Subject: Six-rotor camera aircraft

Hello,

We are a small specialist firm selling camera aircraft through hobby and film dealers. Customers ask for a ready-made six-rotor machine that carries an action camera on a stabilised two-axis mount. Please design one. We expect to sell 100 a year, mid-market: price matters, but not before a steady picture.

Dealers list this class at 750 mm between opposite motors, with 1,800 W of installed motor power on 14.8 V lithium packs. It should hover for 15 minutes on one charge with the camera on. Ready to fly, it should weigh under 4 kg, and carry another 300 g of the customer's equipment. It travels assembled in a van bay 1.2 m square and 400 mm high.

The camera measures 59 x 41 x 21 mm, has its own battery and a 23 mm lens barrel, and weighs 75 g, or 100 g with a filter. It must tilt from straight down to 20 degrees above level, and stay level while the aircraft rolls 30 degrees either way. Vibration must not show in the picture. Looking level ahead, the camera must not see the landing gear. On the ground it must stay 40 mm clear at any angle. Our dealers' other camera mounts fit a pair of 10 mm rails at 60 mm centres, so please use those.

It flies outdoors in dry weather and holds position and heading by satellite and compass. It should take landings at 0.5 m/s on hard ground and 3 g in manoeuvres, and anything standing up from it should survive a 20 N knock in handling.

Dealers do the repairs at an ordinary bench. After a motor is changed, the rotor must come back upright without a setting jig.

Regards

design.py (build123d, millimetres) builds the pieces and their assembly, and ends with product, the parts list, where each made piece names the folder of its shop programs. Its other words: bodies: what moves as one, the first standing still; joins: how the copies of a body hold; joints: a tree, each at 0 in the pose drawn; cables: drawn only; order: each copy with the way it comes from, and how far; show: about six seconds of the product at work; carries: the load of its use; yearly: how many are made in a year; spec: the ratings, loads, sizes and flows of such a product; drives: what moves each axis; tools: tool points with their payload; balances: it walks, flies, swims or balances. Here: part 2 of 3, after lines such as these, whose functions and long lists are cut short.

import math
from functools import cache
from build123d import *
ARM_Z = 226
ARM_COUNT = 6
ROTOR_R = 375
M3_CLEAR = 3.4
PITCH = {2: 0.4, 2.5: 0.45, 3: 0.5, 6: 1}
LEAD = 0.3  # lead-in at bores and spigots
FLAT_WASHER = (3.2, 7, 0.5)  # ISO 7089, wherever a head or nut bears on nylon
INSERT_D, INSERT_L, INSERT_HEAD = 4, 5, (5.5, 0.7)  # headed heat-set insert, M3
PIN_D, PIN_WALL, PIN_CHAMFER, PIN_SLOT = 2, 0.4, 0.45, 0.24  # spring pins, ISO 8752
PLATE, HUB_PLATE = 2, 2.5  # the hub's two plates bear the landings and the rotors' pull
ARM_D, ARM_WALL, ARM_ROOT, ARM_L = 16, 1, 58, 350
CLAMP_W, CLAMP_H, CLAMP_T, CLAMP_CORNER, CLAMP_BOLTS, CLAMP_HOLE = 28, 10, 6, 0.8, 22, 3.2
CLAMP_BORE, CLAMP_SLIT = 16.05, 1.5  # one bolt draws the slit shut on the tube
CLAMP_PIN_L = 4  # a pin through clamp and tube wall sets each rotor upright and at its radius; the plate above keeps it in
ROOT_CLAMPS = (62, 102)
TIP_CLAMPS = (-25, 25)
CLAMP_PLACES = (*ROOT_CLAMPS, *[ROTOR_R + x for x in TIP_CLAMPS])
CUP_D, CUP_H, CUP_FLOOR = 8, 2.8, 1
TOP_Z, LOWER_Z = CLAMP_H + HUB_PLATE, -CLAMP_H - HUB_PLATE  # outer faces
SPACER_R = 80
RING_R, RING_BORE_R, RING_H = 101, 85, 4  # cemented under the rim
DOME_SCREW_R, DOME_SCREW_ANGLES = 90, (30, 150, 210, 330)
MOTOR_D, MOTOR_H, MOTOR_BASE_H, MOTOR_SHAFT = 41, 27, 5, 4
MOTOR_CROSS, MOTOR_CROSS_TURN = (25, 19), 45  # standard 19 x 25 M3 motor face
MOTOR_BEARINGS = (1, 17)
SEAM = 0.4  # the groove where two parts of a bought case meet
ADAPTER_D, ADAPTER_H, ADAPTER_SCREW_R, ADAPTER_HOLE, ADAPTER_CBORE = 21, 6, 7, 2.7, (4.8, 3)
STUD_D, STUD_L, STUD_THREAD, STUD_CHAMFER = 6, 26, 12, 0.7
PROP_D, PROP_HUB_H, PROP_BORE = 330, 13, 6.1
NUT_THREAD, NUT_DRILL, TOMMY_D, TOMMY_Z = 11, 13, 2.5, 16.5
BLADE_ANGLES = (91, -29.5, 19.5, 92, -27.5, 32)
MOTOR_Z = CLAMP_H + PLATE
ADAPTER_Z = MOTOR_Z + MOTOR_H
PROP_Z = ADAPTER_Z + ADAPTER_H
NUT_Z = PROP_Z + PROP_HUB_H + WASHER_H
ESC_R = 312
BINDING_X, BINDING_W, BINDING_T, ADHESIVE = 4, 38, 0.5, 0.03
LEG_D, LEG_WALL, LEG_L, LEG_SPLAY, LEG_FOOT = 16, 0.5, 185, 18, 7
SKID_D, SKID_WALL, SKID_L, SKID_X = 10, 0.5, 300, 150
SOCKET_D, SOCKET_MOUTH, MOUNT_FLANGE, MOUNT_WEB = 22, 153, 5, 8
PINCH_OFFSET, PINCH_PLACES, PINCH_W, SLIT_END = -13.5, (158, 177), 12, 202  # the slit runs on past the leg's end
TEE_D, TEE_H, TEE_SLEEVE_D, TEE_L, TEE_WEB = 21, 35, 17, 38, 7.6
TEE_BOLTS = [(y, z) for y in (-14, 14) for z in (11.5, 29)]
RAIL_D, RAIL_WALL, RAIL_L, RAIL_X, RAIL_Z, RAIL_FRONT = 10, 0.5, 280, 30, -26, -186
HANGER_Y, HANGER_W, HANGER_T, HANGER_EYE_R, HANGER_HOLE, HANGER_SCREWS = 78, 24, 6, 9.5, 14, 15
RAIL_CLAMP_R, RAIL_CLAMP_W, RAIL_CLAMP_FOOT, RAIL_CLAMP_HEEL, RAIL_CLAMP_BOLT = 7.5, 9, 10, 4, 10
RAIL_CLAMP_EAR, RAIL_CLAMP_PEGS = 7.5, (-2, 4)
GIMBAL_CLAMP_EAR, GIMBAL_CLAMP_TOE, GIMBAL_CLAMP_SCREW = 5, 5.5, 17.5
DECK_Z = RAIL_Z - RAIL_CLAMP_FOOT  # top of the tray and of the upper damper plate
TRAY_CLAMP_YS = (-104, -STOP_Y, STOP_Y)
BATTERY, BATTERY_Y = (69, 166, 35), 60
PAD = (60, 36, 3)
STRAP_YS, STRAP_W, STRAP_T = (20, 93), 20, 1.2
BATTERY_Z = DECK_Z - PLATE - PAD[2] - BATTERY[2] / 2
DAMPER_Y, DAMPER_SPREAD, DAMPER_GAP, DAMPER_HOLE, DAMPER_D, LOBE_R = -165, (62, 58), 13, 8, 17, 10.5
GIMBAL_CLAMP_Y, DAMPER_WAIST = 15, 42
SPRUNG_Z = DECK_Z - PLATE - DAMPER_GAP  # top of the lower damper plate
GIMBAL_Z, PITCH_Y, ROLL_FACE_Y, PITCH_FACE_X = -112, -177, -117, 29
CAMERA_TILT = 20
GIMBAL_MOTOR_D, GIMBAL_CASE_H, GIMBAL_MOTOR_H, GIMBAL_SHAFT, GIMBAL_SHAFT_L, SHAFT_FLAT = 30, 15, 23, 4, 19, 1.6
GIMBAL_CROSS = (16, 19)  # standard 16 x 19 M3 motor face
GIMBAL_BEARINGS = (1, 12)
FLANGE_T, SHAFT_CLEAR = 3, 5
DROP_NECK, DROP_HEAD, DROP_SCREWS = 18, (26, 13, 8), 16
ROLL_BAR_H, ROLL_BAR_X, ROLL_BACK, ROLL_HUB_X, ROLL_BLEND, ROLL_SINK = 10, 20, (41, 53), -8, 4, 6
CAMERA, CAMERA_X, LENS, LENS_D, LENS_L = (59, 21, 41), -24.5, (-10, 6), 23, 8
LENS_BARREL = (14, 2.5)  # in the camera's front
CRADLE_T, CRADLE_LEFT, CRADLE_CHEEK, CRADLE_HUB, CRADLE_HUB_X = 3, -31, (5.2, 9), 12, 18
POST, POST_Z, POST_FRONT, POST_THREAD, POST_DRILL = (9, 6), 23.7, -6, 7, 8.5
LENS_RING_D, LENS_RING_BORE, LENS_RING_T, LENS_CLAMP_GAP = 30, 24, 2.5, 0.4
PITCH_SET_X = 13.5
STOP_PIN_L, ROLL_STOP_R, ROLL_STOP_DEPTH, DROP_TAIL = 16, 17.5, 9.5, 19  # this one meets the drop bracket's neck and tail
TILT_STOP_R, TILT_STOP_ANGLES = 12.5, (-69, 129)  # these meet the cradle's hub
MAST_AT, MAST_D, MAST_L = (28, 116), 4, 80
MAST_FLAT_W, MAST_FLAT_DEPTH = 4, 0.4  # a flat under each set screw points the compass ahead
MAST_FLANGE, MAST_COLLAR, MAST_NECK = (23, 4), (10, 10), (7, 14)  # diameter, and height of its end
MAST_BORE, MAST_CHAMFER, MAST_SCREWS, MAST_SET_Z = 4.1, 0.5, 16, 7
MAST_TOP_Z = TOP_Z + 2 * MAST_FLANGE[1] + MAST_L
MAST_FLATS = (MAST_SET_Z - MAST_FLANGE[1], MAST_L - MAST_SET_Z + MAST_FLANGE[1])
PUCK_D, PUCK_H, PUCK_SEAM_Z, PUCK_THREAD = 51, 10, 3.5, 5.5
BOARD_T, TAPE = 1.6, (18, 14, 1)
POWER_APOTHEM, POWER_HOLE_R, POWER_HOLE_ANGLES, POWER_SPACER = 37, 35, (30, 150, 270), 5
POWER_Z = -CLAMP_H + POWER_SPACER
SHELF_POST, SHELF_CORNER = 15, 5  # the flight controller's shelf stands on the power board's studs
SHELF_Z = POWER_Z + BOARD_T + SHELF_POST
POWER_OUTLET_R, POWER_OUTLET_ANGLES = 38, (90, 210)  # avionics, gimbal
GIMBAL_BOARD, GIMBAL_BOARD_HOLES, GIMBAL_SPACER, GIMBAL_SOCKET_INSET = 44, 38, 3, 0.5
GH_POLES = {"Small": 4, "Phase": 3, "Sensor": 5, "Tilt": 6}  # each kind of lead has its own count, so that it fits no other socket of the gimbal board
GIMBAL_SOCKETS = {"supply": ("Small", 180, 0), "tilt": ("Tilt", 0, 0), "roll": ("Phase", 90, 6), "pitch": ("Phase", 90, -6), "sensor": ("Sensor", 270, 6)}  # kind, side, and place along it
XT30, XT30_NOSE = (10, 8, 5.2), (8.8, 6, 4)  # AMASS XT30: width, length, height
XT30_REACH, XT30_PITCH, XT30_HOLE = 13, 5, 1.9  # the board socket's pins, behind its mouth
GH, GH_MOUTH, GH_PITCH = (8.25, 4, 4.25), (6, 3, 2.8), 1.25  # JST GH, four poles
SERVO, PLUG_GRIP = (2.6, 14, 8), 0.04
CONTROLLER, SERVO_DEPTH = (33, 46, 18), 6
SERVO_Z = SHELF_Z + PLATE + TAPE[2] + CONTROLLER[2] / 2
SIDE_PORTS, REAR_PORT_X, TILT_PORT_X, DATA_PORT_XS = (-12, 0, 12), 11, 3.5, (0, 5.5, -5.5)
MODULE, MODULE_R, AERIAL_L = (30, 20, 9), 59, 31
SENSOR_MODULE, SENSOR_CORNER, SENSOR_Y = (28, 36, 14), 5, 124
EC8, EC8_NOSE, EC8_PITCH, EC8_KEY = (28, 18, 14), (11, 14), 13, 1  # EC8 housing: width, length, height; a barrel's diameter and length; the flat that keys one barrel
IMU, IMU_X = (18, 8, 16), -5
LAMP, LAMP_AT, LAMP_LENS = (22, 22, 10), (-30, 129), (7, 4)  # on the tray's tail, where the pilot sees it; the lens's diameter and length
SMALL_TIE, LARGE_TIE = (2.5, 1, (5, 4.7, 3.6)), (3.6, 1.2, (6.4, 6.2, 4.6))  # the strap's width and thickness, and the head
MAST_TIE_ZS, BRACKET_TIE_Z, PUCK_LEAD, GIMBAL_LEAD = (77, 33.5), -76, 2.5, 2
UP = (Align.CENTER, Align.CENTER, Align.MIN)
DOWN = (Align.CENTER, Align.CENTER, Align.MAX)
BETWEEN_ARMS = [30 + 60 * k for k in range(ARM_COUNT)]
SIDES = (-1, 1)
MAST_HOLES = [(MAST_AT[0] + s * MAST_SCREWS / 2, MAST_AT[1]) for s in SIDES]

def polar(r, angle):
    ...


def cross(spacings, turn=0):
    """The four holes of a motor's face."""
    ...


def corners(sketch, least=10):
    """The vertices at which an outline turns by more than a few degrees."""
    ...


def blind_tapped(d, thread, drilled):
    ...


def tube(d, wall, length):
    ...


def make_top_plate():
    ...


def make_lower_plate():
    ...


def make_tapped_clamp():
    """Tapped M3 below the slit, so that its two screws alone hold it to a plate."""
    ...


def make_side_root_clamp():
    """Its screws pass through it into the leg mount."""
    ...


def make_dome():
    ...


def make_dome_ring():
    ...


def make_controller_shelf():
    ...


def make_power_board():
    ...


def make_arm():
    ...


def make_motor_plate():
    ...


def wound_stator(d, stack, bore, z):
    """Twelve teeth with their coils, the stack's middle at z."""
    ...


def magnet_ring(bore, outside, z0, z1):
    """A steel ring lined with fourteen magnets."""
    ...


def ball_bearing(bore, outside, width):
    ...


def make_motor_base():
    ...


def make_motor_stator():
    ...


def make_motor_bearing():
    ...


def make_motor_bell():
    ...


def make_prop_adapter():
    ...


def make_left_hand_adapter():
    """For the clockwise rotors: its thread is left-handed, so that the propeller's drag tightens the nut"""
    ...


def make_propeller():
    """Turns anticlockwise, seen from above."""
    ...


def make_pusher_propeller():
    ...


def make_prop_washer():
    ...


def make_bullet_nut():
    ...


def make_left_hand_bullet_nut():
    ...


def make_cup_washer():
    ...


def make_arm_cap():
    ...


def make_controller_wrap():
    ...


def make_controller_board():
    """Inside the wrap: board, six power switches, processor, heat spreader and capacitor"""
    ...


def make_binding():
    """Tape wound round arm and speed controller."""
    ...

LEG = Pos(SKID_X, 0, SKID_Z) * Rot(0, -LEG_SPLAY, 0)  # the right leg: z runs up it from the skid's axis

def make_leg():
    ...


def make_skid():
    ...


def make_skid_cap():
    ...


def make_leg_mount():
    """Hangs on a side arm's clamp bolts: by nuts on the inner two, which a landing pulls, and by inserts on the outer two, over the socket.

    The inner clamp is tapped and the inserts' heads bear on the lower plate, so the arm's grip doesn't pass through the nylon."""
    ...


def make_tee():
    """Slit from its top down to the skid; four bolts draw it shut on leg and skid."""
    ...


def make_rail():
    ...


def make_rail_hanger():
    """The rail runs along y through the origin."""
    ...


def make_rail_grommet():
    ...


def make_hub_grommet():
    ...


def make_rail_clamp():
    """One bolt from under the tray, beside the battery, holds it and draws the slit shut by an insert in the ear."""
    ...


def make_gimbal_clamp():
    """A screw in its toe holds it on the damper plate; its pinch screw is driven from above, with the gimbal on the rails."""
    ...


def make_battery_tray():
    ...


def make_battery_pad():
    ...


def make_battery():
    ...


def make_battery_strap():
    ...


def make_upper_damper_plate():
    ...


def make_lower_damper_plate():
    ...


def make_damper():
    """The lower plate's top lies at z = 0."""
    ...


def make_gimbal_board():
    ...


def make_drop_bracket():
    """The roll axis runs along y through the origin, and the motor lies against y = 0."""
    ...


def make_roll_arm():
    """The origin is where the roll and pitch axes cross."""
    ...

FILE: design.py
def make_cradle():
    """The pitch axis is x; the camera's back lies on the plate and its side on the cheek."""
    back, half = CAMERA[1] / 2, CAMERA[2] / 2
    posts = [(LENS[0], s * POST_Z) for s in SIDES]
    with BuildPart() as cradle:
        with BuildSketch(Plane.XZ.offset(-back)) as plate:
            with Locations((CRADLE_LEFT, 0)):
                Rectangle(CRADLE_CHEEK[1] - CRADLE_LEFT, 2 * half - 4, align=(Align.MIN, Align.CENTER))
            with Locations((LENS[0], 0)):
                RectangleRounded(POST[0], 2 * POST_Z + POST[1], 1.5)
            Rectangle(CRADLE_HUB_X, CRADLE_HUB, align=(Align.MIN, Align.CENTER))
            fillet([v for v in corners(plate) if v.X < CRADLE_CHEEK[0]], 3.2)
            fillet([v for v in corners(plate) if abs(v.X - CRADLE_CHEEK[1]) < 1e-4 and abs(v.Y) < CRADLE_HUB], 3.2)
            with Locations((CRADLE_LEFT + 9, 0)):
                SlotOverall(26, 9, rotation=90, mode=Mode.SUBTRACT)
        extrude(amount=-CRADLE_T)
        with BuildSketch(Plane.XZ.offset(-back)) as upstands:
            with Locations((CRADLE_CHEEK[0], 0)):
                Rectangle(CRADLE_CHEEK[1] - CRADLE_CHEEK[0], 2 * half - 4, align=(Align.MIN, Align.CENTER))
                Rectangle(CRADLE_HUB_X - CRADLE_CHEEK[0], CRADLE_HUB, align=(Align.MIN, Align.CENTER))
            fillet([v for v in corners(upstands) if abs(v.X - CRADLE_CHEEK[1]) < 1e-4 and abs(v.Y) < CRADLE_HUB], 3.2)
            with Locations(*posts):
                RectangleRounded(*POST, 1.5)
        extrude(amount=back - POST_FRONT)
        with Locations(*[Pos(x, POST_FRONT, z) * Rot(90, 0, 0) for x, z in posts]):
            add(blind_tapped(2.5, POST_THREAD, POST_DRILL), mode=Mode.SUBTRACT)
        with Locations(((CRADLE_CHEEK[0] + CRADLE_HUB_X) / 2, 0, 0)):
            Cylinder(GIMBAL_SHAFT / 2, CRADLE_HUB_X - CRADLE_CHEEK[0], rotation=(0, 90, 0), mode=Mode.SUBTRACT)
        with Locations((PITCH_SET_X, POST_FRONT / 2, 0)):
            Cylinder(1.5, -POST_FRONT, rotation=(90, 0, 0), mode=Mode.SUBTRACT)  # M3 set screw
    return cradle.part


def make_lens_clamp():
    """Bears on the camera's front round the lens; its feet stop short of the cradle's posts."""
    front = CAMERA[1] / 2
    feet = [(LENS[0], s * POST_Z) for s in SIDES]
    with BuildPart() as clamp:
        with BuildSketch(Plane.XZ.offset(front)) as outline:
            with Locations(LENS):
                Circle(LENS_RING_D / 2)
            with Locations((LENS[0], 0)):
                RectangleRounded(POST[0], 2 * POST_Z + POST[1], 1.5)
            fillet(corners(outline), 2.2)
            with Locations(LENS):
                Circle(LENS_RING_BORE / 2, mode=Mode.SUBTRACT)
        extrude(amount=LENS_RING_T)
        with BuildSketch(Plane.XZ.offset(front)):
            with Locations(*feet):
                RectangleRounded(*POST, 1.5)
        extrude(amount=-(front + POST_FRONT - LENS_CLAMP_GAP))
        with Locations(*[Pos(x, 0, z) * Rot(90, 0, 0) for x, z in feet]):
            Hole(1.35)
    return clamp.part


def make_gimbal_motor_case():
    """The mounting face lies at z = 0, and the shaft comes out through it."""
    with BuildPart() as case:
        with BuildSketch():
            Circle(GIMBAL_MOTOR_D / 2)
        extrude(amount=GIMBAL_CASE_H)
        with BuildSketch(Plane.XY.offset(2)):
            with PolarLocations(GIMBAL_MOTOR_D / 2 + 0.5, 18):
                Circle(1.4)
        extrude(amount=GIMBAL_CASE_H - 3.5, mode=Mode.SUBTRACT)  # flutes
        add(tube(GIMBAL_MOTOR_D - 3, 8.5, GIMBAL_CASE_H).moved(Pos(0, 0, 4)), mode=Mode.SUBTRACT)
        Hole(3.4)
        Cylinder(4, GIMBAL_BEARINGS[0] + 3, align=UP, mode=Mode.SUBTRACT)
        with Locations((0, 0, GIMBAL_BEARINGS[1])):
            Cylinder(4, 3, align=UP, mode=Mode.SUBTRACT)
        with Locations(*cross(GIMBAL_CROSS)):
            Cylinder(1.5, 4, align=UP, mode=Mode.SUBTRACT)
    return case.part


def make_gimbal_motor_stator():
    return wound_stator(22, 8, 10, 11)


def make_gimbal_motor_bearing():
    return ball_bearing(GIMBAL_SHAFT, 8, 3)


def make_gimbal_motor_rotor():
    """The shaft's flat faces +x."""
    with BuildPart() as rotor:
        add(magnet_ring(22.7, 26.2, 6, 18))
        with Locations((0, 0, 18)):
            Cylinder(13.1, 1.5, align=UP)
            Cylinder(2.6, 3, align=DOWN)
        with Locations((0, 0, -GIMBAL_SHAFT_L)):
            Cylinder(GIMBAL_SHAFT / 2 - 0.01, GIMBAL_SHAFT_L + 18, align=UP)
            chamfer(rotor.edges().group_by(Axis.Z)[0], LEAD)
            with Locations((SHAFT_FLAT, 0, 0)):
                Box(1, GIMBAL_SHAFT, 10, align=(Align.MIN, Align.CENTER, Align.MIN), mode=Mode.SUBTRACT)
        with Locations((0, 0, GIMBAL_BEARINGS[0])):
            Cylinder(3, 0.6, align=DOWN)  # circlip
    return rotor.part


def make_gimbal_motor_cap():
    with BuildPart() as cap:
        with Locations((0, 0, GIMBAL_CASE_H)):
            Cylinder(GIMBAL_MOTOR_D / 2, GIMBAL_MOTOR_H - GIMBAL_CASE_H, align=UP)
            fillet(cap.edges().group_by(Axis.Z)[-1], 1.5)
            Cylinder(GIMBAL_MOTOR_D / 2 - 1.5, GIMBAL_MOTOR_H - GIMBAL_CASE_H - 1.5, align=UP, mode=Mode.SUBTRACT)
    return cap.part


def make_camera_body():
    width, depth, height = CAMERA
    with BuildPart() as body:
        with BuildSketch(Plane.XZ.offset(-depth / 2)):
            RectangleRounded(width, height, 2.5)
        extrude(amount=depth - 2.5)
        with Locations((-17, 1, height / 2)):
            Cylinder(5.5, 0.6, align=DOWN, mode=Mode.SUBTRACT)
            Cylinder(4.5, 1.4)  # shutter button
        with Locations((-width / 2, 1, 0)):
            Box(0.8, 11, 26, mode=Mode.SUBTRACT)  # port door
    return body.part


def make_camera_front():
    width, depth, height = CAMERA
    with BuildPart() as front:
        with BuildSketch(Plane.XZ.offset(depth / 2)):
            RectangleRounded(width, height, 2.5)
        extrude(amount=-2.5)
        chamfer(front.edges().group_by(Axis.Y)[0], 0.6)
        with BuildSketch(Plane.XZ.offset(depth / 2)):
            with Locations((-17, 8)):
                RectangleRounded(14, 16, 1.5)  # status display
            with Locations((-17, -11)):
                Circle(6)
                Circle(5, mode=Mode.SUBTRACT)  # mode button
            with Locations((-6, -8), (-6, -14)):
                Circle(1.5)
        extrude(amount=-0.7, mode=Mode.SUBTRACT)
        with Locations(Pos(LENS[0] - CAMERA_X, 0, LENS[1]) * Rot(90, 0, 0)):
            Hole(LENS_BARREL[0] / 2 + 0.02)
    return front.part


def make_camera_lens():
    with BuildPart() as lens:
        with BuildSketch(Plane.XZ):
            with BuildLine():
                Polyline((0, LENS_L), (0, -LENS_BARREL[1]), (LENS_BARREL[0] / 2, -LENS_BARREL[1]), (LENS_BARREL[0] / 2, 0), (LENS_D / 2, 0), (LENS_D / 2, LENS_L - 2), (LENS_D / 2 - 1, LENS_L - 1), (8.5, LENS_L - 1), (7, LENS_L - 2))
                RadiusArc((7, LENS_L - 2), (0, LENS_L), -13.25)
            make_face()
        revolve(axis=Axis.Z)
    return lens.part


def make_motion_sensor():
    with BuildPart() as case:
        Box(*IMU)
        fillet(case.edges().filter_by(Axis.Y), 2)
        chamfer(case.edges().group_by(Axis.Y)[-1], 1)
    return case.part


# ---- Mast and avionics


def make_mast():
    with BuildPart() as mast:
        Cylinder(MAST_D / 2, MAST_L, align=UP)
        with Locations(*[(0, -MAST_D / 2, z) for z in MAST_FLATS]):
            Box(MAST_D, 2 * MAST_FLAT_DEPTH, MAST_FLAT_W, mode=Mode.SUBTRACT)
    return mast.part


def make_mast_socket():
    """One stands on the top plate, and one upside down carries the puck."""
    with BuildPart() as socket:
        for d, height in (MAST_FLANGE, MAST_COLLAR, MAST_NECK):
            Cylinder(d / 2, height, align=UP)
            chamfer(socket.edges().group_by(Axis.Z)[-1], MAST_CHAMFER)
        with Locations((0, 0, MAST_FLANGE[1])):
            Cylinder(MAST_BORE / 2, MAST_NECK[1], align=UP, mode=Mode.SUBTRACT)
        with GridLocations(MAST_SCREWS, 0, 2, 1):
            Hole(M3_CLEAR / 2)
        with Locations((0, -MAST_COLLAR[0] / 2, MAST_SET_Z)):
            Cylinder(1.5, MAST_COLLAR[0], rotation=(90, 0, 0), mode=Mode.SUBTRACT)  # M3 set screw
    return socket.part


def make_puck():
    with BuildPart() as puck:
        with BuildSketch(Plane.XZ) as section:
            with BuildLine():
                Polyline((0, PUCK_H), (0, 0), (PUCK_D / 2 - 2, 0), (PUCK_D / 2, 2), (PUCK_D / 2, PUCK_H - 2.5))
                RadiusArc((PUCK_D / 2, PUCK_H - 2.5), (0, PUCK_H), -((PUCK_D / 2) ** 2 + 2.5**2) / 5)
            make_face()
            fillet(section.vertices().group_by(Axis.X)[-1].sort_by(Axis.Y)[-1], 2.5)
        revolve(axis=Axis.Z)
        with Locations((0, 0, PUCK_SEAM_Z)):
            add(sleeve(PUCK_D - 2 * SEAM, PUCK_D + 1, SEAM), mode=Mode.SUBTRACT)
        with GridLocations(MAST_SCREWS, 0, 2, 1):
            Cylinder(1.5, PUCK_THREAD, align=UP, mode=Mode.SUBTRACT)  # M3, square to the compass's heading
    return puck.part


def make_lamp_case():
    """The lens faces +y, and the buzzer sounds through the top."""
    with BuildPart() as case:
        Box(*LAMP, align=UP)
        fillet(case.edges().filter_by(Axis.Z), 2.5)
        chamfer(case.edges().group_by(Axis.Z)[-1], 1)
        with Locations((0, 0, LAMP[2])), PolarLocations(3, 6):
            Hole(0.75, 2)
    return case.part


def make_lamp_lens():
    with BuildPart() as lens:
        Cylinder(LAMP_LENS[0] / 2, LAMP_LENS[1], align=UP)
        fillet(lens.edges().group_by(Axis.Z)[-1], 3)
    return lens.part


def make_foam_tape():
    with BuildPart() as tape:
        Box(*TAPE, align=UP)
    return tape.part


def keyed(size, grow=0):
    """A connector's nose, from y = 0 back along -y; one bevelled corner keys it."""
    width, length, height = size
    with BuildPart() as nose:
        with BuildSketch(Plane.XZ) as face:
            Rectangle(width + grow, height + grow)
            chamfer(face.vertices().group_by(Axis.Y)[-1].sort_by(Axis.X)[-1], min(width, height) / 4)
        extrude(amount=length)
    return nose.part


def socket(size, mouth):
    """Stands on z = 0 with its mouth at y = 0, facing +y."""
    with BuildPart() as body:
        Box(*size, align=(Align.CENTER, Align.MAX, Align.MIN))
        add(keyed(mouth).moved(Pos(0, 0, size[2] / 2)), mode=Mode.SUBTRACT)
    return body.part


def plug(size, nose):
    """Its shoulder lies at y = 0 and its leads leave toward +y."""
    with BuildPart() as body:
        Box(*size, align=(Align.CENTER, Align.MIN, Align.CENTER))
        chamfer(body.edges().filter_by(Axis.Y), min(size) / 6)
        add(keyed(nose, PLUG_GRIP))
    return body.part


def make_xt30_socket():
    with BuildPart() as body:
        add(socket((XT30[0] + 1, XT30_REACH + 2, XT30[2]), XT30_NOSE))
        with Locations((0, -XT30_REACH, 0)), GridLocations(XT30_PITCH, 0, 2, 1):
            Cylinder(0.8, BOARD_T + 1, align=DOWN)
    return body.part


def make_xt30_plug():
    return plug(XT30, XT30_NOSE)


def ec8_nose(grow=0):
    """Two barrels round the 8 mm contacts, from y = 0 back along -y; the flat on one keeps plus from minus."""
    d, length = EC8_NOSE
    with BuildPart() as nose:
        with BuildSketch(Plane.XZ):
            with GridLocations(EC8_PITCH, 0, 2, 1):
                Circle((d + grow) / 2)
            with Locations(((EC8_PITCH + d + grow) / 2 - EC8_KEY, 0)):
                Rectangle(d, d, align=(Align.MIN, Align.CENTER), mode=Mode.SUBTRACT)
        extrude(amount=length)
    return nose.part


def make_ec8_plug():
    """Its shoulder lies at y = 0 and its leads leave toward +y."""
    with BuildPart() as body:
        Box(*EC8, align=(Align.CENTER, Align.MIN, Align.CENTER))
        fillet(body.edges().filter_by(Axis.Y), SENSOR_CORNER)
        add(ec8_nose(PLUG_GRIP))
    return body.part


def gh_size(size, poles):
    """A size of the four-pole housing, a pitch wider for each further pole."""
    return (size[0] + (poles - GH_POLES["Small"]) * GH_PITCH, *size[1:])


@cache
def make_gh_socket(poles):
    return socket(gh_size(GH, poles), gh_size(GH_MOUTH, poles))


@cache
def make_gh_plug(poles):
    nose = gh_size(GH_MOUTH, poles)
    return plug((nose[0] + 1, 2.5, nose[2] + 1), nose)


def make_servo_plug():
    return plug((SERVO[0] + 0.6, SERVO[1] - SERVO_DEPTH, SERVO[2] + 0.6), (SERVO[0], SERVO_DEPTH, SERVO[2]))


# Servo ports: six speed controllers at the sides, receiver and regulator behind, the gimbal's tilt in front
PORTS = [
    *[Pos(s * CONTROLLER[0] / 2, y, 0) * Rot(0, 0, -90 * s) for s, y in ((1, SIDE_PORTS[1]), (1, SIDE_PORTS[2]), (-1, SIDE_PORTS[2]), (-1, SIDE_PORTS[1]), (-1, SIDE_PORTS[0]), (1, SIDE_PORTS[0]))],
    *[Pos(s * REAR_PORT_X, CONTROLLER[1] / 2, 0) for s in SIDES],
    Pos(TILT_PORT_X, -CONTROLLER[1] / 2, 0) * Rot(0, 0, 180),
]
DATA_PORTS = [Pos(x, CONTROLLER[1] / 2, 0) * Rot(0, 90, 0) for x in DATA_PORT_XS]  # four poles each: power sensor, puck, status lamp


def make_flight_controller():
    with BuildPart() as case:
        Box(*CONTROLLER)
        fillet(case.edges().filter_by(Axis.Z), 3)
        chamfer(case.edges().group_by(Axis.Z)[-1], 1.5)
        with Locations(*PORTS):
            add(keyed((SERVO[0], SERVO_DEPTH, SERVO[2])), mode=Mode.SUBTRACT)
        with Locations(*DATA_PORTS):
            add(keyed(GH_MOUTH), mode=Mode.SUBTRACT)
    return case.part


def make_module():
    """The case of the regulator and of the radio receiver."""
    with BuildPart() as case:
        Box(*MODULE, align=UP)
        fillet(case.edges().filter_by(Axis.Z), 2.5)
        chamfer(case.edges().group_by(Axis.Z)[-1], 1)
    return case.part


def make_receiver():
    with BuildPart() as receiver:
        add(make_module())
        with Locations(*[Pos(x, MODULE[1] / 2 - 2, 6) * Rot(0, 0, turn) * Rot(-90, 0, 0) for x, turn in ((-4, 45), (6, -5))]):
            Cylinder(0.6, AERIAL_L, align=UP)
    return receiver.part


def make_power_sensor():
    with BuildPart() as case:
        Box(*SENSOR_MODULE, align=UP)
        fillet(case.edges().filter_by(Axis.Y), SENSOR_CORNER)
        add(ec8_nose().moved(Pos(0, SENSOR_MODULE[1] / 2, SENSOR_MODULE[2] / 2)), mode=Mode.SUBTRACT)
    return case.part


def cable_tie(size, across, high, corner):
    """Drawn tight round a bundle that runs along z; its head lies toward +y."""
    width, thickness, head = size
    with BuildPart() as tie:
        with BuildSketch():
            RectangleRounded(across + 2 * thickness, high + 2 * thickness, corner + thickness)
            RectangleRounded(across, high, corner, mode=Mode.SUBTRACT)
        extrude(amount=width / 2, both=True)
        with BuildSketch(Plane.XZ.offset(-high / 2 - thickness / 2)):
            RectangleRounded(head[0], head[1], 1)
        extrude(amount=thickness / 2 - head[2])
        with BuildSketch(Plane.XZ.offset(-high / 2 - thickness)):
            Rectangle(2 * thickness, width + 0.6)
            Rectangle(thickness, width, mode=Mode.SUBTRACT)
        extrude(amount=-head[2], mode=Mode.SUBTRACT)  # the slot round the tail, which is cut flush
    return tie.part


def make_sensor_tie():
    return cable_tie(LARGE_TIE, SENSOR_MODULE[0], PLATE + TAPE[2] + SENSOR_MODULE[2], 0.1)


def make_mast_tie():
    return cable_tie(SMALL_TIE, MAST_D + PUCK_LEAD, MAST_D, MAST_D / 2 - 0.01)


def make_mast_foot_tie():
    return cable_tie(SMALL_TIE, MAST_D, MAST_D + PUCK_LEAD, MAST_D / 2 - 0.01)


def make_bracket_tie():
    return cable_tie(SMALL_TIE, DROP_NECK, FLANGE_T + GIMBAL_LEAD, 0.1)


# ---- Standard parts


def shank(d, length):
    with BuildPart() as part:
        Cylinder(d / 2, length, align=DOWN)
        chamfer(part.edges().group_by(Axis.Z)[0], 0.12 * d)
    return part.part


def key_socket(across, depth):
    with BuildPart() as part:
        with BuildSketch():
            RegularPolygon(across / 2, 6, major_radius=False)
        extrude(amount=-depth)
    return part.part


@cache
def cap_screw(d, length):
    """ISO 4762"""
    head, key = {2: (3.8, 1.5), 2.5: (4.5, 2), 3: (5.5, 2.5)}[d]
    with BuildPart() as screw:
        Cylinder(head / 2, d, align=UP)
        chamfer(screw.edges().group_by(Axis.Z)[-1], d / 12)
        add(key_socket(key, 0.55 * d).moved(Pos(0, 0, d)), mode=Mode.SUBTRACT)
        add(shank(d, length))
    return screw.part


@cache
def button_screw(length):
    """ISO 7380, M3"""
    with BuildPart() as screw:
        with BuildSketch(Plane.XZ):
            with BuildLine():
                Polyline((1.3, 1.65), (0, 1.65), (0, 0), (2.85, 0), (2.85, 0.25))
                RadiusArc((2.85, 0.25), (1.3, 1.65), -3)
            make_face()
        revolve(axis=Axis.Z)
        add(key_socket(2, 1).moved(Pos(0, 0, 1.65)), mode=Mode.SUBTRACT)
        add(shank(3, length))
    return screw.part


@cache
def set_screw(length):
    """ISO 4026, M3"""
    with BuildPart() as screw:
        add(shank(3, length))
        add(key_socket(1.5, 1.2), mode=Mode.SUBTRACT)
    return screw.part


@cache
def nut(d, across, height, collar):
    """ISO 10511"""
    with BuildPart() as part:
        with BuildSketch():
            RegularPolygon(across / 2, 6, major_radius=False)
        extrude(amount=height)
        Cylinder(across / 2 - 0.15, height + collar, align=UP)
        chamfer(part.edges().group_by(Axis.Z)[-1], 0.4)
        Hole(d / 2)
    return part.part


@cache
def standoff(length, across=5.5):
    """Hexagonal, tapped M3 right through"""
    with BuildPart() as part:
        Cylinder(0.59 * across, length, align=UP)
        chamfer(part.edges().filter_by(GeomType.CIRCLE), 0.08 * across)
        with BuildSketch():
            RegularPolygon(across / 2, 6, major_radius=False, rotation=30)
        extrude(amount=length, mode=Mode.INTERSECT)
        Hole(1.5)
    return part.part


@cache
def sleeve(bore, outside, length):
    return tube(outside, (outside - bore) / 2, length)


@cache
def insert():
    """Heat-set, M3 x 4"""
    with BuildPart() as part:
        Cylinder(2, 4, align=DOWN)
        Hole(1.5)
    return part.part


@cache
def headed_insert():
    """Heat-set, M3; its head bears on z = 0"""
    with BuildPart() as part:
        Cylinder(INSERT_D / 2, INSERT_L, align=DOWN)
        chamfer(part.edges().group_by(Axis.Z)[0], LEAD)
        Cylinder(INSERT_HEAD[0] / 2, INSERT_HEAD[1], align=UP)
        Hole(1.5)
    return part.part


@cache
def spring_pin(length):
    """ISO 8752, as fitted"""
    with BuildPart() as pin:
        Cylinder(PIN_D / 2, length, align=DOWN)
        chamfer(pin.edges().filter_by(GeomType.CIRCLE), PIN_CHAMFER, PIN_WALL / 2)
        Hole(PIN_D / 2 - PIN_WALL)
        Box(PIN_SLOT, PIN_D, length, align=(Align.CENTER, Align.MAX, Align.MAX), mode=Mode.SUBTRACT)
    return pin.part


# ---- Places

FLIP = Rot(180, 0, 0)
HUB = Pos(0, 0, ARM_Z)
ARMS = [HUB * Rot(0, 0, 360 * k / ARM_COUNT) for k in range(ARM_COUNT)]  # right, rear right, rear left, left, front left, front right
OTHERS = [k for k in range(ARM_COUNT) if k % 3]
SIDE_ARMS, OTHER_ARMS = ARMS[::3], [ARMS[k] for k in OTHERS]
SLITS = [Rot(0, 0, 180 * (k in (2, 3, 4))) for k in range(ARM_COUNT)]  # the clamps' slits face the tail
TAPPED_ROOTS = [(k, r) for k in range(ARM_COUNT) for r in ROOT_CLAMPS if k in OTHERS or r == ROOT_CLAMPS[0]]
TIPS = [arm * Pos(ROTOR_R, 0, 0) for arm in ARMS]
MOTORS = [tip * Pos(0, 0, MOTOR_Z) for tip in TIPS]
ROTORS = [Pos(tip.position) * Rot(0, 0, angle) for tip, angle in zip(TIPS, BLADE_ANGLES)]
CONTROLLERS = [arm * Pos(ESC_R, 0, ARM_D / 2) for arm in ARMS]
ROOT_BOLTS = [Pos(r, s * CLAMP_BOLTS / 2, 0) for r in ROOT_CLAMPS for s in SIDES]
INNER_BOLTS, OUTER_BOLTS = [[arm * bolt for arm in SIDE_ARMS for bolt in pair] for pair in (ROOT_BOLTS[:2], ROOT_BOLTS[2:])]
TIP_BOLTS = [tip * Pos(x, s * CLAMP_BOLTS / 2, MOTOR_Z) for tip in TIPS for x in TIP_CLAMPS for s in SIDES]
SPACERS = [HUB * Pos(*polar(SPACER_R, a)) for a in BETWEEN_ARMS]
MAST_SPACERS = [HUB * Pos(*p) for p in MAST_HOLES]
DOME_SCREWS = [HUB * Pos(*polar(DOME_SCREW_R, a)) for a in DOME_SCREW_ANGLES]
POWER_SCREWS = [HUB * Pos(*polar(POWER_HOLE_R, a)) for a in POWER_HOLE_ANGLES]
ARM_SOCKETS = [arm * Pos(POWER_APOTHEM, 0, POWER_Z + BOARD_T) * Rot(0, 0, -90) for arm in ARMS]
OUTLETS = [HUB * Rot(0, 0, a) * Pos(POWER_OUTLET_R, 0, POWER_Z + BOARD_T) * Rot(0, 0, -90) for a in POWER_OUTLET_ANGLES]
LEGS = [arm * LEG for arm in SIDE_ARMS]
MOUNT_SEATS = [p * Pos(0, 0, LOWER_Z - MOUNT_FLANGE) * FLIP for p in INNER_BOLTS]
PINCH_SEATS = [[p * Pos(PINCH_OFFSET, s * PINCH_W / 2, z) * Rot(-90 * s, 0, 0) for p in LEGS for z in PINCH_PLACES] for s in SIDES]  # the heads', then the nuts'
TEE_SEATS = [[p * Pos(-s * TEE_WEB / 2, y, z) * Rot(0, -90 * s, 0) for p in LEGS for y, z in TEE_BOLTS] for s in SIDES]
HANGERS = [HUB * Pos(s * RAIL_X, t * HANGER_Y, RAIL_Z) for s in SIDES for t in SIDES]
RAIL_CLAMPS = [HUB * Pos(s * RAIL_X, y, RAIL_Z) * Rot(0, 0, 90 - 90 * s) for y in TRAY_CLAMP_YS for s in SIDES]  # ears outward
GIMBAL_CLAMPS = [HUB * Pos(s * RAIL_X, DAMPER_Y + t * GIMBAL_CLAMP_Y, RAIL_Z) * Rot(0, 0, 90 + 90 * s) for t in SIDES for s in SIDES]  # ears inward
GIMBAL_INSERTS = (Pos(RAIL_CLAMP_BOLT, 0, INSERT_HEAD[1] - RAIL_CLAMP_FOOT) * FLIP, Pos(GIMBAL_CLAMP_SCREW, 0, GIMBAL_CLAMP_TOE - RAIL_CLAMP_FOOT))
SPRUNG = HUB * Pos(0, DAMPER_Y, SPRUNG_Z)
BOARD_SCREWS = [SPRUNG * Pos(s * GIMBAL_BOARD_HOLES / 2, t * GIMBAL_BOARD_HOLES / 2, 0) for s in SIDES for t in SIDES]
BOARD_SOCKETS = [SPRUNG * Rot(0, 0, side) * Pos(GIMBAL_BOARD / 2 - GIMBAL_SOCKET_INSET, along, GIMBAL_SPACER + BOARD_T) * Rot(0, 0, -90) for _, side, along in GIMBAL_SOCKETS.values()]
ROLL = HUB * Pos(0, PITCH_Y, GIMBAL_Z)
CRADLE = ROLL * Rot(CAMERA_TILT, 0, 0)
ROLL_MOTOR = HUB * Pos(0, ROLL_FACE_Y, GIMBAL_Z) * Rot(-90, 0, 0)
PITCH_MOTOR = ROLL * Pos(PITCH_FACE_X, 0, 0) * Rot(0, 90, 0) * Rot(0, 0, 90)
GIMBAL_MOTORS = (ROLL_MOTOR, PITCH_MOTOR)
MAST_ENDS = (HUB * Pos(*MAST_AT, TOP_Z) * Rot(0, 0, 180), HUB * Pos(*MAST_AT, MAST_TOP_Z) * FLIP)
MAST_TIES = [HUB * Pos(MAST_AT[0], MAST_AT[1] + PUCK_LEAD / 2, z) for z in MAST_TIE_ZS]
AVIONICS = [HUB * Rot(0, 0, a) * Pos(MODULE_R, 0, TOP_Z) for a in (30, 150)]
SENSOR = HUB * Pos(0, SENSOR_Y, DECK_Z)
STATUS = HUB * Pos(*LAMP_AT, DECK_Z)
FLIGHT = HUB * Pos(0, 0, SERVO_Z)
GH_SOCKETS = [("Small", p) for p in OUTLETS] + [(kind, p) for (kind, _, _), p in zip(GIMBAL_SOCKETS.values(), BOARD_SOCKETS)]
GH_PLUGS = [(kind, p * Pos(0, 0, GH[2] / 2)) for kind, p in GH_SOCKETS] + [("Small", FLIGHT * p) for p in DATA_PORTS]
IMU_SEAT = CRADLE * Pos(IMU_X, CAMERA[1] / 2 + CRADLE_T, 0)

if __name__ == "__main__":
    arm, side_clamp, clamp, motor_plate, arm_cap, cup = make_arm(), make_side_root_clamp(), make_tapped_clamp(), make_motor_plate(), make_arm_cap(), make_cup_washer()
    base, stator, bearing, bell = make_motor_base(), make_motor_stator(), make_motor_bearing(), make_motor_bell()
    adapter, propeller, pusher, washer, bullet = make_prop_adapter(), make_propeller(), make_pusher_propeller(), make_prop_washer(), make_bullet_nut()
    wrap, esc, binding, tape = make_controller_wrap(), make_controller_board(), make_binding(), make_foam_tape()
    leg_mount, leg, tee, skid, skid_cap = make_leg_mount(), make_leg(), make_tee(), make_skid(), make_skid_cap()
    hanger, rail_grommet, rail, rail_clamp, strap = make_rail_hanger(), make_rail_grommet(), make_rail(), make_rail_clamp(), make_battery_strap()
    damper, case, winding, small_bearing, rotor, cap = make_damper(), make_gimbal_motor_case(), make_gimbal_motor_stator(), make_gimbal_motor_bearing(), make_gimbal_motor_rotor(), make_gimbal_motor_cap()
    xt30_socket, xt30_plug, servo_plug, mast_socket = make_xt30_socket(), make_xt30_plug(), make_servo_plug(), make_mast_socket()
    left_adapter, left_bullet, pad, gimbal_clamp = make_left_hand_adapter(), make_left_hand_bullet_nut(), make_battery_pad(), make_gimbal_clamp()
    lock_nut, flat_washer, under = nut(3, 5.5, 2.4, 1.6), sleeve(*FLAT_WASHER), Pos(0, 0, FLAT_WASHER[2])
    assembly = Compound(children=[
        HUB * Pos(0, 0, LOWER_Z) * make_lower_plate(),  # Lower plate-1

        HUB * Pos(0, 0, CLAMP_H) * make_top_plate(),  # Top plate-1
        HUB * Pos(0, 0, -CLAMP_H) * make_hub_grommet(),  # Hub grommet-1
        *[p * Pos(0, 0, -CLAMP_H) * sleeve(3, 6, 2 * CLAMP_H) for p in SPACERS + MAST_SPACERS],  # Hub spacer
        *[p * Pos(0, 0, TOP_Z) * button_screw(8) for p in SPACERS + [p * FLIP for p in SPACERS + MAST_SPACERS]],  # Spacer screw
        *[ARMS[k] * Pos(r, 0, 0) * SLITS[k] * clamp for k, r in TAPPED_ROOTS],  # Root clamp
        *[p * Pos(ROOT_CLAMPS[1], 0, 0) * turn * side_clamp for p, turn in zip(SIDE_ARMS, SLITS[::3])],  # Side root clamp
        *[p * Pos(r, 0, CLAMP_H) * spring_pin(CLAMP_PIN_L) for p in ARMS for r in CLAMP_PLACES],  # Clamp pin
        *[p * bolt * Pos(0, 0, TOP_Z) * button_screw(30) for p in OTHER_ARMS for bolt in ROOT_BOLTS],  # Hub bolt
        *[p * Pos(0, 0, TOP_Z) * button_screw(35) for p in INNER_BOLTS],  # Leg mount bolt
        *[p * Pos(0, 0, TOP_Z) * button_screw(30) for p in OUTER_BOLTS],  # Leg mount screw
        *[p * Pos(0, 0, LOWER_Z - INSERT_HEAD[1]) * headed_insert() for p in OUTER_BOLTS],  # Leg mount insert
        *[p * bolt * Pos(0, 0, LOWER_Z) * FLIP * lock_nut for p in OTHER_ARMS for bolt in ROOT_BOLTS],  # Hub nut
        *[p * flat_washer for p in MOUNT_SEATS],  # Leg mount washer
        *[p * under * lock_nut for p in MOUNT_SEATS],  # Leg mount nut
        HUB * make_dome(),  # Dome-1
        HUB * Pos(0, 0, TOP_Z) * make_dome_ring(),  # Dome ring-1
        *[p * Pos(0, 0, TOP_Z + RING_H) * insert() for p in DOME_SCREWS],  # Dome insert
        *[p * Pos(0, 0, CLAMP_H) * FLIP * button_screw(6) for p in DOME_SCREWS],  # Dome screw
        HUB * Pos(0, 0, POWER_Z) * make_power_board(),  # Power board-1
        *[p * Pos(0, 0, -CLAMP_H) * standoff(POWER_SPACER) for p in POWER_SCREWS],  # Power board spacer
        *[p * Pos(0, 0, LOWER_Z) * FLIP * button_screw(14) for p in POWER_SCREWS],  # Power board screw
        *[p * Pos(0, 0, POWER_Z + BOARD_T) * standoff(SHELF_POST) for p in POWER_SCREWS],  # Shelf post
        HUB * Pos(0, 0, SHELF_Z) * make_controller_shelf(),  # Controller shelf-1
        *[p * Pos(0, 0, SHELF_Z + PLATE) * button_screw(6) for p in POWER_SCREWS],  # Shelf screw
        *[p * xt30_socket for p in ARM_SOCKETS],  # Arm socket
        *[p * Pos(0, 0, XT30[2] / 2) * xt30_plug for p in ARM_SOCKETS],  # Arm plug
        *[p * make_gh_socket(GH_POLES[kind]) for kind, p in GH_SOCKETS if kind == "Small"],  # Small socket
        *[p * make_gh_plug(GH_POLES[kind]) for kind, p in GH_PLUGS if kind == "Small"],  # Small plug
        *[p * make_gh_socket(GH_POLES[kind]) for kind, p in GH_SOCKETS if kind == "Phase"],  # Phase socket
        *[p * make_gh_plug(GH_POLES[kind]) for kind, p in GH_PLUGS if kind == "Phase"],  # Phase plug
        *[p * make_gh_socket(GH_POLES[kind]) for kind, p in GH_SOCKETS if kind == "Sensor"],  # Sensor socket
        *[p * make_gh_plug(GH_POLES[kind]) for kind, p in GH_PLUGS if kind == "Sensor"],  # Sensor plug
        *[p * make_gh_socket(GH_POLES[kind]) for kind, p in GH_SOCKETS if kind == "Tilt"],  # Tilt socket
        *[p * make_gh_plug(GH_POLES[kind]) for kind, p in GH_PLUGS if kind == "Tilt"],  # Tilt plug
        *[p * Pos(ARM_ROOT, 0, 0) * arm for p in ARMS],  # Arm
        *[p * Pos(ARM_ROOT + ARM_L, 0, 0) * Rot(0, 90, 0) * arm_cap for p in ARMS],  # Arm cap
        *[p * Pos(x, 0, 0) * turn * clamp for p, turn in zip(TIPS[:4], SLITS) for x in TIP_CLAMPS],  # Tip clamp
        *[p * Pos(x, 0, 0) * turn * clamp for p, turn in zip(TIPS[4:], SLITS[4:]) for x in TIP_CLAMPS],  # Front tip clamp
        *[p * Pos(0, 0, CLAMP_H) * motor_plate for p in TIPS],  # Motor plate
        *[p * cup for p in TIP_BOLTS],  # Cup washer
        *[p * Pos(0, 0, CUP_FLOOR) * cap_screw(3, 20) for p in TIP_BOLTS],  # Tip screw
        *[p * Pos(x, y, -PLATE) * FLIP * button_screw(6) for p in MOTORS for x, y in cross(MOTOR_CROSS, MOTOR_CROSS_TURN)],  # Motor screw
        *[p * base for p in MOTORS],  # Motor base
        *[p * stator for p in MOTORS],  # Motor stator
        *[p * Pos(0, 0, z) * bearing for p in MOTORS for z in MOTOR_BEARINGS],  # Motor bearing
        *[p * Pos(0, 0, MOTOR_Z) * bell for p in ROTORS],  # Motor bell
        *[p * Pos(0, 0, ADAPTER_Z) * adapter for p in ROTORS[::2]],  # Prop adapter
        *[p * Pos(0, 0, ADAPTER_Z) * left_adapter for p in ROTORS[1::2]],  # Left-hand adapter
        *[p * Pos(*polar(ADAPTER_SCREW_R, 120 * k), PROP_Z - ADAPTER_CBORE[1]) * cap_screw(2.5, 6) for p in ROTORS for k in range(3)],  # Adapter screw
        *[p * Pos(0, 0, PROP_Z) * propeller for p in ROTORS[::2]],  # Propeller
        *[p * Pos(0, 0, PROP_Z) * pusher for p in ROTORS[1::2]],  # Pusher propeller
        *[p * Pos(0, 0, PROP_Z + PROP_HUB_H) * washer for p in ROTORS],  # Prop washer
        *[p * Pos(0, 0, NUT_Z) * bullet for p in ROTORS[::2]],  # Bullet nut
        *[p * Pos(0, 0, NUT_Z) * left_bullet for p in ROTORS[1::2]],  # Left-hand bullet nut
        *[p * wrap for p in CONTROLLERS],  # Speed controller wrap
        *[p * esc for p in CONTROLLERS],  # Speed controller board
        *[p * Pos(ESC_R + BINDING_X, 0, 0) * binding for p in ARMS],  # Binding tape
        *[p * leg_mount for p in SIDE_ARMS],  # Leg mount
        *[p * Pos(0, 0, LEG_FOOT) * leg for p in LEGS],  # Leg
        *[p * flat_washer for seats in PINCH_SEATS for p in seats],  # Pinch washer
        *[p * under * button_screw(18) for p in PINCH_SEATS[0]],  # Pinch screw
        *[p * under * lock_nut for p in PINCH_SEATS[1]],  # Pinch nut
        *[p * tee for p in LEGS],  # Tee
        *[p * flat_washer for seats in TEE_SEATS for p in seats],  # Tee washer
        *[p * under * button_screw(14) for p in TEE_SEATS[0]],  # Tee screw
        *[p * under * lock_nut for p in TEE_SEATS[1]],  # Tee nut
        *[p * Pos(0, SKID_L / 2, 0) * Rot(90, 0, 0) * skid for p in LEGS],  # Skid
        *[p * Pos(0, s * SKID_L / 2, 0) * Rot(-90 * s, 0, 0) * skid_cap for p in LEGS for s in SIDES],  # Skid cap
        *[p * hanger for p in HANGERS],  # Rail hanger
        *[p * Pos(0, -HANGER_T / 2, 0) * Rot(90, 0, 0) * rail_grommet for p in HANGERS],  # Rail grommet
        *[p * Pos(s * HANGER_SCREWS / 2, 0, -CLAMP_H - RAIL_Z) * button_screw(6) for p in HANGERS for s in SIDES],  # Hanger screw
        *[HUB * Pos(s * RAIL_X, RAIL_FRONT, RAIL_Z) * Rot(-90, 0, 0) * rail for s in SIDES],  # Rail
        *[p * rail_clamp for p in RAIL_CLAMPS],  # Rail clamp
        *[p * Pos(RAIL_CLAMP_BOLT, 0, RAIL_CLAMP_EAR) * headed_insert() for p in RAIL_CLAMPS],  # Rail clamp insert
        *[p * Pos(RAIL_CLAMP_BOLT, 0, -RAIL_CLAMP_FOOT - PLATE) * FLIP * button_screw(20) for p in RAIL_CLAMPS],  # Rail clamp bolt
        *[p * gimbal_clamp for p in GIMBAL_CLAMPS],  # Gimbal clamp
        *[p * seat * headed_insert() for p in GIMBAL_CLAMPS for seat in GIMBAL_INSERTS],  # Gimbal clamp insert
        *[p * Pos(GIMBAL_CLAMP_SCREW, 0, -RAIL_CLAMP_FOOT - PLATE) * FLIP * button_screw(8) for p in GIMBAL_CLAMPS],  # Gimbal clamp screw
        *[p * Pos(RAIL_CLAMP_BOLT, 0, GIMBAL_CLAMP_EAR) * flat_washer for p in GIMBAL_CLAMPS],  # Gimbal pinch washer
        *[p * Pos(RAIL_CLAMP_BOLT, 0, GIMBAL_CLAMP_EAR) * under * button_screw(14) for p in GIMBAL_CLAMPS],  # Gimbal pinch screw
        HUB * Pos(0, 0, DECK_Z - PLATE) * make_battery_tray(),  # Battery tray-1
        *[HUB * Pos(0, y, DECK_Z - PLATE - PAD[2]) * pad for y in STRAP_YS],  # Battery pad
        HUB * Pos(0, BATTERY_Y, BATTERY_Z) * make_battery(),  # Battery-1
        *[HUB * Pos(0, y, BATTERY_Z) * strap for y in STRAP_YS],  # Battery strap
        SENSOR * Pos(0, 0, TAPE[2]) * make_power_sensor(),  # Power sensor-1
        SENSOR * Pos(0, 0, (TAPE[2] + SENSOR_MODULE[2] - PLATE) / 2) * Rot(90, 0, 0) * make_sensor_tie(),  # Sensor tie-1
        SENSOR * Pos(0, SENSOR_MODULE[1] / 2, TAPE[2] + SENSOR_MODULE[2] / 2) * make_ec8_plug(),  # Battery plug-1
        STATUS * Pos(0, 0, TAPE[2]) * make_lamp_case(),  # Status lamp-1
        STATUS * Pos(0, LAMP[1] / 2, TAPE[2] + LAMP[2] / 2) * Rot(-90, 0, 0) * make_lamp_lens(),  # Status lamp lens-1
        FLIGHT * make_flight_controller(),  # Flight controller-1
        *[FLIGHT * p * servo_plug for p in PORTS],  # Servo plug
        AVIONICS[0] * Pos(0, 0, TAPE[2]) * make_module(),  # Regulator-1
        AVIONICS[1] * Pos(0, 0, TAPE[2]) * make_receiver(),  # Radio receiver-1
        *[p * tape for p in (*[HUB * Pos(0, 12 * s, SHELF_Z + PLATE) for s in SIDES], *AVIONICS, SENSOR, STATUS, IMU_SEAT * Rot(-90, 0, 0))],  # Foam tape
        *[p * mast_socket for p in MAST_ENDS],  # Mast socket
        MAST_ENDS[0] * Pos(0, 0, MAST_FLANGE[1]) * make_mast(),  # Mast-1
        *[p * Pos(0, 0, TOP_Z + MAST_FLANGE[1]) * button_screw(10) for p in MAST_SPACERS],  # Mast screw
        *[p * Pos(0, MAST_FLAT_DEPTH - MAST_D / 2 - 3, MAST_SET_Z) * Rot(90, 0, 0) * set_screw(3) for p in MAST_ENDS],  # Mast set screw
        MAST_TIES[0] * Rot(0, 0, -90) * make_mast_tie(),  # Mast tie-1
        MAST_TIES[1] * Rot(0, 0, 180) * make_mast_foot_tie(),  # Mast foot tie-1
        HUB * Pos(*MAST_AT, MAST_TOP_Z) * make_puck(),  # Satellite puck-1
        *[MAST_ENDS[1] * Pos(s * MAST_SCREWS / 2, 0, MAST_FLANGE[1]) * button_screw(8) for s in SIDES],  # Puck screw
        HUB * Pos(0, DAMPER_Y, DECK_Z - PLATE) * make_upper_damper_plate(),  # Upper damper plate-1
        SPRUNG * Pos(0, 0, -PLATE) * make_lower_damper_plate(),  # Lower damper plate-1
        *[SPRUNG * Pos(s * DAMPER_SPREAD[0] / 2, t * DAMPER_SPREAD[1] / 2, 0) * damper for s in SIDES for t in SIDES],  # Damper
        SPRUNG * Pos(0, 0, GIMBAL_SPACER) * make_gimbal_board(),  # Gimbal board-1
        *[p * sleeve(2.2, 4, GIMBAL_SPACER) for p in BOARD_SCREWS],  # Gimbal board spacer
        *[p * Pos(0, 0, GIMBAL_SPACER + BOARD_T) * cap_screw(2, 10) for p in BOARD_SCREWS],  # Gimbal board screw
        *[p * Pos(0, 0, -PLATE) * FLIP * nut(2, 4, 1.6, 0.6) for p in BOARD_SCREWS],  # Gimbal board nut
        HUB * Pos(0, ROLL_FACE_Y, GIMBAL_Z) * make_drop_bracket(),  # Drop bracket-1
        HUB * Pos(0, ROLL_FACE_Y + (GIMBAL_LEAD - FLANGE_T) / 2, BRACKET_TIE_Z) * make_bracket_tie(),  # Bracket tie-1
        *[HUB * Pos(s * DROP_SCREWS / 2, ROLL_FACE_Y - DROP_HEAD[1] / 2, SPRUNG_Z) * button_screw(8) for s in SIDES],  # Bracket screw
        *[p * case for p in GIMBAL_MOTORS],  # Gimbal motor case
        *[p * winding for p in GIMBAL_MOTORS],  # Gimbal motor stator
        *[p * Pos(0, 0, z) * small_bearing for p in GIMBAL_MOTORS for z in GIMBAL_BEARINGS],  # Gimbal motor bearing
        *[p * cap for p in GIMBAL_MOTORS],  # Gimbal motor cap
        ROLL_MOTOR * Rot(0, 0, 180) * rotor,  # Gimbal motor rotor-1
        PITCH_MOTOR * Rot(0, 0, 180 + CAMERA_TILT) * rotor,  # Gimbal motor rotor-2
        *[p * Pos(x, y, -FLANGE_T) * FLIP * button_screw(6) for p in GIMBAL_MOTORS for x, y in cross(GIMBAL_CROSS)],  # Gimbal motor screw
        ROLL * make_roll_arm(),  # Roll arm-1
        ROLL * Pos(-SHAFT_FLAT - 6, sum(ROLL_BACK) / 2, 0) * Rot(0, -90, 0) * set_screw(6),  # Roll set screw-1
        ROLL * Pos(ROLL_STOP_R, ROLL_BACK[1] - ROLL_STOP_DEPTH, 0) * Rot(90, 0, 0) * spring_pin(STOP_PIN_L),  # Roll stop pin-1
        *[ROLL * Pos(PITCH_FACE_X, *polar(TILT_STOP_R, a)) * Rot(a, 0, 0) * Rot(0, 90, 0) * spring_pin(STOP_PIN_L) for a in TILT_STOP_ANGLES],  # Tilt stop pin
        CRADLE * make_cradle(),  # Cradle-1
        CRADLE * Pos(PITCH_SET_X, -SHAFT_FLAT - 4, 0) * Rot(90, 0, 0) * set_screw(4),  # Pitch set screw-1
        IMU_SEAT * Pos(0, TAPE[2] + IMU[1] / 2, 0) * make_motion_sensor(),  # Motion sensor-1
        CRADLE * Pos(CAMERA_X, 0, 0) * make_camera_body(),  # Camera body-1
        CRADLE * Pos(CAMERA_X, 0, 0) * make_camera_front(),  # Camera front-1
        CRADLE * Pos(LENS[0], -CAMERA[1] / 2, LENS[1]) * Rot(90, 0, 0) * make_camera_lens(),  # Camera lens-1
        CRADLE * make_lens_clamp(),  # Lens clamp-1
        *[CRADLE * Pos(LENS[0], -CAMERA[1] / 2 - LENS_RING_T, s * POST_Z) * Rot(90, 0, 0) * cap_screw(2.5, 12) for s in SIDES],  # Lens clamp screw
    ])


# ---- The product's lists


def copies(name, count, group=0):
    """The names of a run of copies: the first count of them, or a later group of that size."""
    return [f"{name}-{group * count + k + 1}" for k in range(count)]


def at(place, x=0, y=0, z=0):
    return [round(v, 3) for v in (place * Pos(x, y, z)).position]


def way(place, x=0, y=0, z=0):
    return [round(v, 5) for v in ((place * Pos(x, y, z)).position - place.position).normalized()]


def put(names, direction=None, travel=20):
    names = [names] if isinstance(names, str) else names
    return {"put": names, "from": direction, "travel": travel} if direction else {"put": names}


def thread(d, start, end, male=False):
    return {"male": male, "d": d, "pitch": PITCH[d], "from": list(start), "to": list(end)}


def made(folder, material, finish, *threads):
    return {"folder": folder, "material": material, "finish": finish, **({"threads": list(threads)} if threads else {})}


def bought(name, material, finish, grams, *threads, **more):
    return {"bought": name, "material": material, "finish": finish, "grams": grams, **({"threads": list(threads)} if threads else {}), **more}


def black_steel(name):
    return {"bought": name, "finish": "blackened steel"}


ABOVE, BELOW, AHEAD, BEHIND = [0, 0, 1], [0, 0, -1], [0, -1, 0], [0, 1, 0]
ALUMINIUM, STRONG_ALUMINIUM, STAINLESS, LAMINATE = "aluminium 6061-T6", "aluminium 7075-T6", "stainless steel 316", "phenolic laminate"
BLACK, SHEET, NYLON = "#1b1d22 anodised", "#17181b plastic", "#1d1e21 plastic"
RED, STEEL_BLUE, BLUE, GREY = "#b4472f anodised", "#46597d anodised", "#1f6fc4 anodised", "#6d747d anodised"
SILVER, GOLD = "#c4c7cb anodised", "#cdb07a anodised"
ROTOR_MOTOR = "brushless outrunner motor 3508, 600 KV, 14.8 V 20 A 300 W, shaft 4"
GIMBAL_MOTOR = "brushless gimbal motor 2208, 114 KV, 12 V 0.6 A, housed, shaft 4 with flat"
SPEED_CONTROLLER = "brushless speed controller 30 A with settable current limit, 2 to 6 cells, opto, in shrink wrap"
ACTION_CAMERA = "action camera 59 x 41 x 21 with its own battery"
STATUS_LAMP = "status lamp and buzzer module 5 V 0.5 W, three colours, cased, with lead"
CLAMP_THREADS = [thread(3, (0, s * CLAMP_BOLTS / 2, -CLAMP_SLIT / 2), (0, s * CLAMP_BOLTS / 2, -CLAMP_H)) for s in SIDES]
STUD = thread(STUD_D, (0, 0, ADAPTER_H + STUD_L - STUD_THREAD), (0, 0, ADAPTER_H + STUD_L), male=True)
NUT_BORE = thread(STUD_D, (0, 0, 0), (0, 0, NUT_THREAD))

PIECES = {
    "Lower plate": made("lower_plate", LAMINATE, SHEET),
    "Top plate": made("top_plate", LAMINATE, SHEET),
    "Controller shelf": made("controller_shelf", LAMINATE, SHEET),
    "Motor plate": made("motor_plate", ALUMINIUM, BLACK),
    "Battery tray": made("battery_tray", LAMINATE, SHEET),
    "Upper damper plate": made("upper_damper_plate", LAMINATE, SHEET),
    "Lower damper plate": made("lower_damper_plate", LAMINATE, SHEET),
    "Dome": made("dome", "ABS", "#2a2f3a paint"),
    "Dome ring": made("dome_ring", "ABS", SHEET),
    "Root clamp": made("tapped_clamp", ALUMINIUM, SILVER, *CLAMP_THREADS),
    "Side root clamp": made("side_root_clamp", ALUMINIUM, GOLD),
    "Tip clamp": made("tapped_clamp", ALUMINIUM, STEEL_BLUE, *CLAMP_THREADS),
    "Front tip clamp": made("tapped_clamp", ALUMINIUM, RED, *CLAMP_THREADS),
    "Arm": made("arm", ALUMINIUM, "#262b33 anodised"),
    "Leg": made("leg", STRONG_ALUMINIUM, BLACK),
    "Skid": made("skid", STRONG_ALUMINIUM, BLACK),
    "Rail": made("rail", STRONG_ALUMINIUM, "#262b33 anodised"),
    "Mast": made("mast", STAINLESS, "blackened steel"),
    "Propeller": made("propeller", "beech", "maple"),
    "Pusher propeller": made("pusher_propeller", "beech", "maple"),
    "Prop adapter": made("prop_adapter", ALUMINIUM, "plain aluminium", STUD),
    "Left-hand adapter": made("left_hand_adapter", ALUMINIUM, "plain aluminium", STUD),  # its thread and its nut's are cut left-handed, and listed without a hand
    "Prop washer": made("prop_washer", ALUMINIUM, "plain aluminium"),
    "Bullet nut": made("bullet_nut", ALUMINIUM, GREY, NUT_BORE),
    "Left-hand bullet nut": made("left_hand_bullet_nut", ALUMINIUM, GREY, NUT_BORE),
    "Leg mount": made("leg_mount", "PA12", NYLON),
    "Tee": made("tee", "PA12", NYLON),
    "Rail clamp": made("rail_clamp", "PA12", NYLON),
    "Gimbal clamp": made("gimbal_clamp", "PA12", NYLON),
    "Rail hanger": made("rail_hanger", ALUMINIUM, BLACK),
    "Battery pad": made("battery_pad", "foam", "black foam"),
    "Mast socket": made("mast_socket", ALUMINIUM, SILVER),
    "Drop bracket": made("drop_bracket", ALUMINIUM, BLACK),
    "Roll arm": made("roll_arm", ALUMINIUM, BLACK),
    "Cradle": made("cradle", ALUMINIUM, BLACK),
    "Lens clamp": made("lens_clamp", ALUMINIUM, "#34489a anodised"),
    "Power board": made("power_board", "FR4", "black"),
    "Gimbal board": made("gimbal_board", "FR4", "green"),
    "Motor base": bought(ROTOR_MOTOR, "aluminium", BLACK, 15, *[thread(3, (x, y, 0), (x, y, MOTOR_BASE_H)) for x, y in cross(MOTOR_CROSS, MOTOR_CROSS_TURN)]),
    "Motor stator": bought(ROTOR_MOTOR, "copper on silicon steel", "copper", 40),
    "Motor bearing": bought(ROTOR_MOTOR, "bearing steel", "steel", 1),
    "Motor bell": bought(ROTOR_MOTOR, "aluminium and steel", "#25272d anodised", 35, *[thread(2.5, (*polar(ADAPTER_SCREW_R, 120 * k), MOTOR_H), (*polar(ADAPTER_SCREW_R, 120 * k), MOTOR_H - 4.5)) for k in range(3)]),
    "Speed controller wrap": bought(SPEED_CONTROLLER, "PVC", "#22252c plastic", 2),
    "Speed controller board": bought(SPEED_CONTROLLER, "FR4", "green", 28),
    "Gimbal motor case": bought(GIMBAL_MOTOR, "aluminium", BLUE, 9, *[thread(3, (x, y, 0), (x, y, 4)) for x, y in cross(GIMBAL_CROSS)]),
    "Gimbal motor stator": bought(GIMBAL_MOTOR, "copper on silicon steel", "copper", 16),
    "Gimbal motor bearing": bought(GIMBAL_MOTOR, "bearing steel", "steel", 0.6),
    "Gimbal motor rotor": bought(GIMBAL_MOTOR, "aluminium and steel", "steel", 13),
    "Gimbal motor cap": bought(GIMBAL_MOTOR, "ABS", SHEET, 2),
    "Camera body": bought(ACTION_CAMERA, "PC", "#2b2d36 plastic", 64),
    "Camera front": bought(ACTION_CAMERA, "PC", "#a9abad plastic", 5),
    "Camera lens": bought(ACTION_CAMERA, "glass", "#15161c plastic", 6),
    "Motion sensor": bought("gimbal gyro and accelerometer module 5 V, cased, with lead", "ABS", SHEET, 3),
    # The pack is ordered with a protection board, which balances the cells, reads their temperature and cuts a short circuit
    "Battery": bought("lithium polymer pack 4S 14.8 V 8 Ah 25C with protection and thermistor, leads and EC8", "lithium polymer", "#2d3340 plastic", 750),
    "Battery plug": bought("EC8 plug, two 8 mm contacts, 170 A", "PA6", "blue plastic", 18),
    "Battery strap": bought("hook-and-loop battery strap 20 x 300", "fabric", "black fabric", 4, flexible=True),
    "Power sensor": bought("voltage and current sensor 30 V 150 A with EC8 socket", "FR4", SHEET, 35),
    "Flight controller": bought("multirotor flight controller 5 V 1.5 W with gyros, accelerometers and barometer", "ABS", "#c8401e plastic", 27),
    "Regulator": bought("switching regulator module, 7 to 26 V in, 5 V 3 A out", "ABS", "#555a61 plastic", 14),
    "Radio receiver": bought("2.4 GHz radio control receiver 5 V, serial output, two aerials", "ABS", SHEET, 10),
    "Satellite puck": bought("satellite receiver and compass 5 V, 51 mm puck, with lead", "ABS", "white plastic", 27, *[thread(3, (s * MAST_SCREWS / 2, 0, 0), (s * MAST_SCREWS / 2, 0, PUCK_THREAD)) for s in SIDES]),
    "Status lamp": bought(STATUS_LAMP, "ABS", SHEET, 8),
    "Status lamp lens": bought(STATUS_LAMP, "PC", "white plastic", 0.2),
    "Arm socket": bought("XT30PW board socket, 15 A, 30 A peak", "PA6", "yellow plastic", 1.5),
    "Arm plug": bought("XT30U plug, 15 A, 30 A peak", "PA6", "yellow plastic", 1),
    **{f"{kind} socket": bought(f"JST GH board socket, {poles} poles, 1 A a pole", "PA6", "white plastic", 0.2) for kind, poles in GH_POLES.items()},
    **{f"{kind} plug": bought(f"JST GH plug, {poles} poles, 1 A a pole", "PA6", "white plastic", 0.1) for kind, poles in GH_POLES.items()},
    "Servo plug": bought("keyed servo plug, 3 poles, 2.54 mm, 3 A", "PA6", SHEET, 0.4),
    "Foam tape": bought("double-sided foam tape pad 18 x 14 x 1", "foam", "grey foam", 0.2),
    "Binding tape": bought("self-adhesive PVC insulating tape 38 wide, three turns", "PVC", "#22252c plastic", 2, flexible=True),
    "Arm cap": bought("rubber end cap for 16 mm tube", "rubber", "black rubber", 1),
    "Skid cap": bought("rubber skid cap for 10 mm tube, 22 across", "rubber", "black rubber", 6.5),
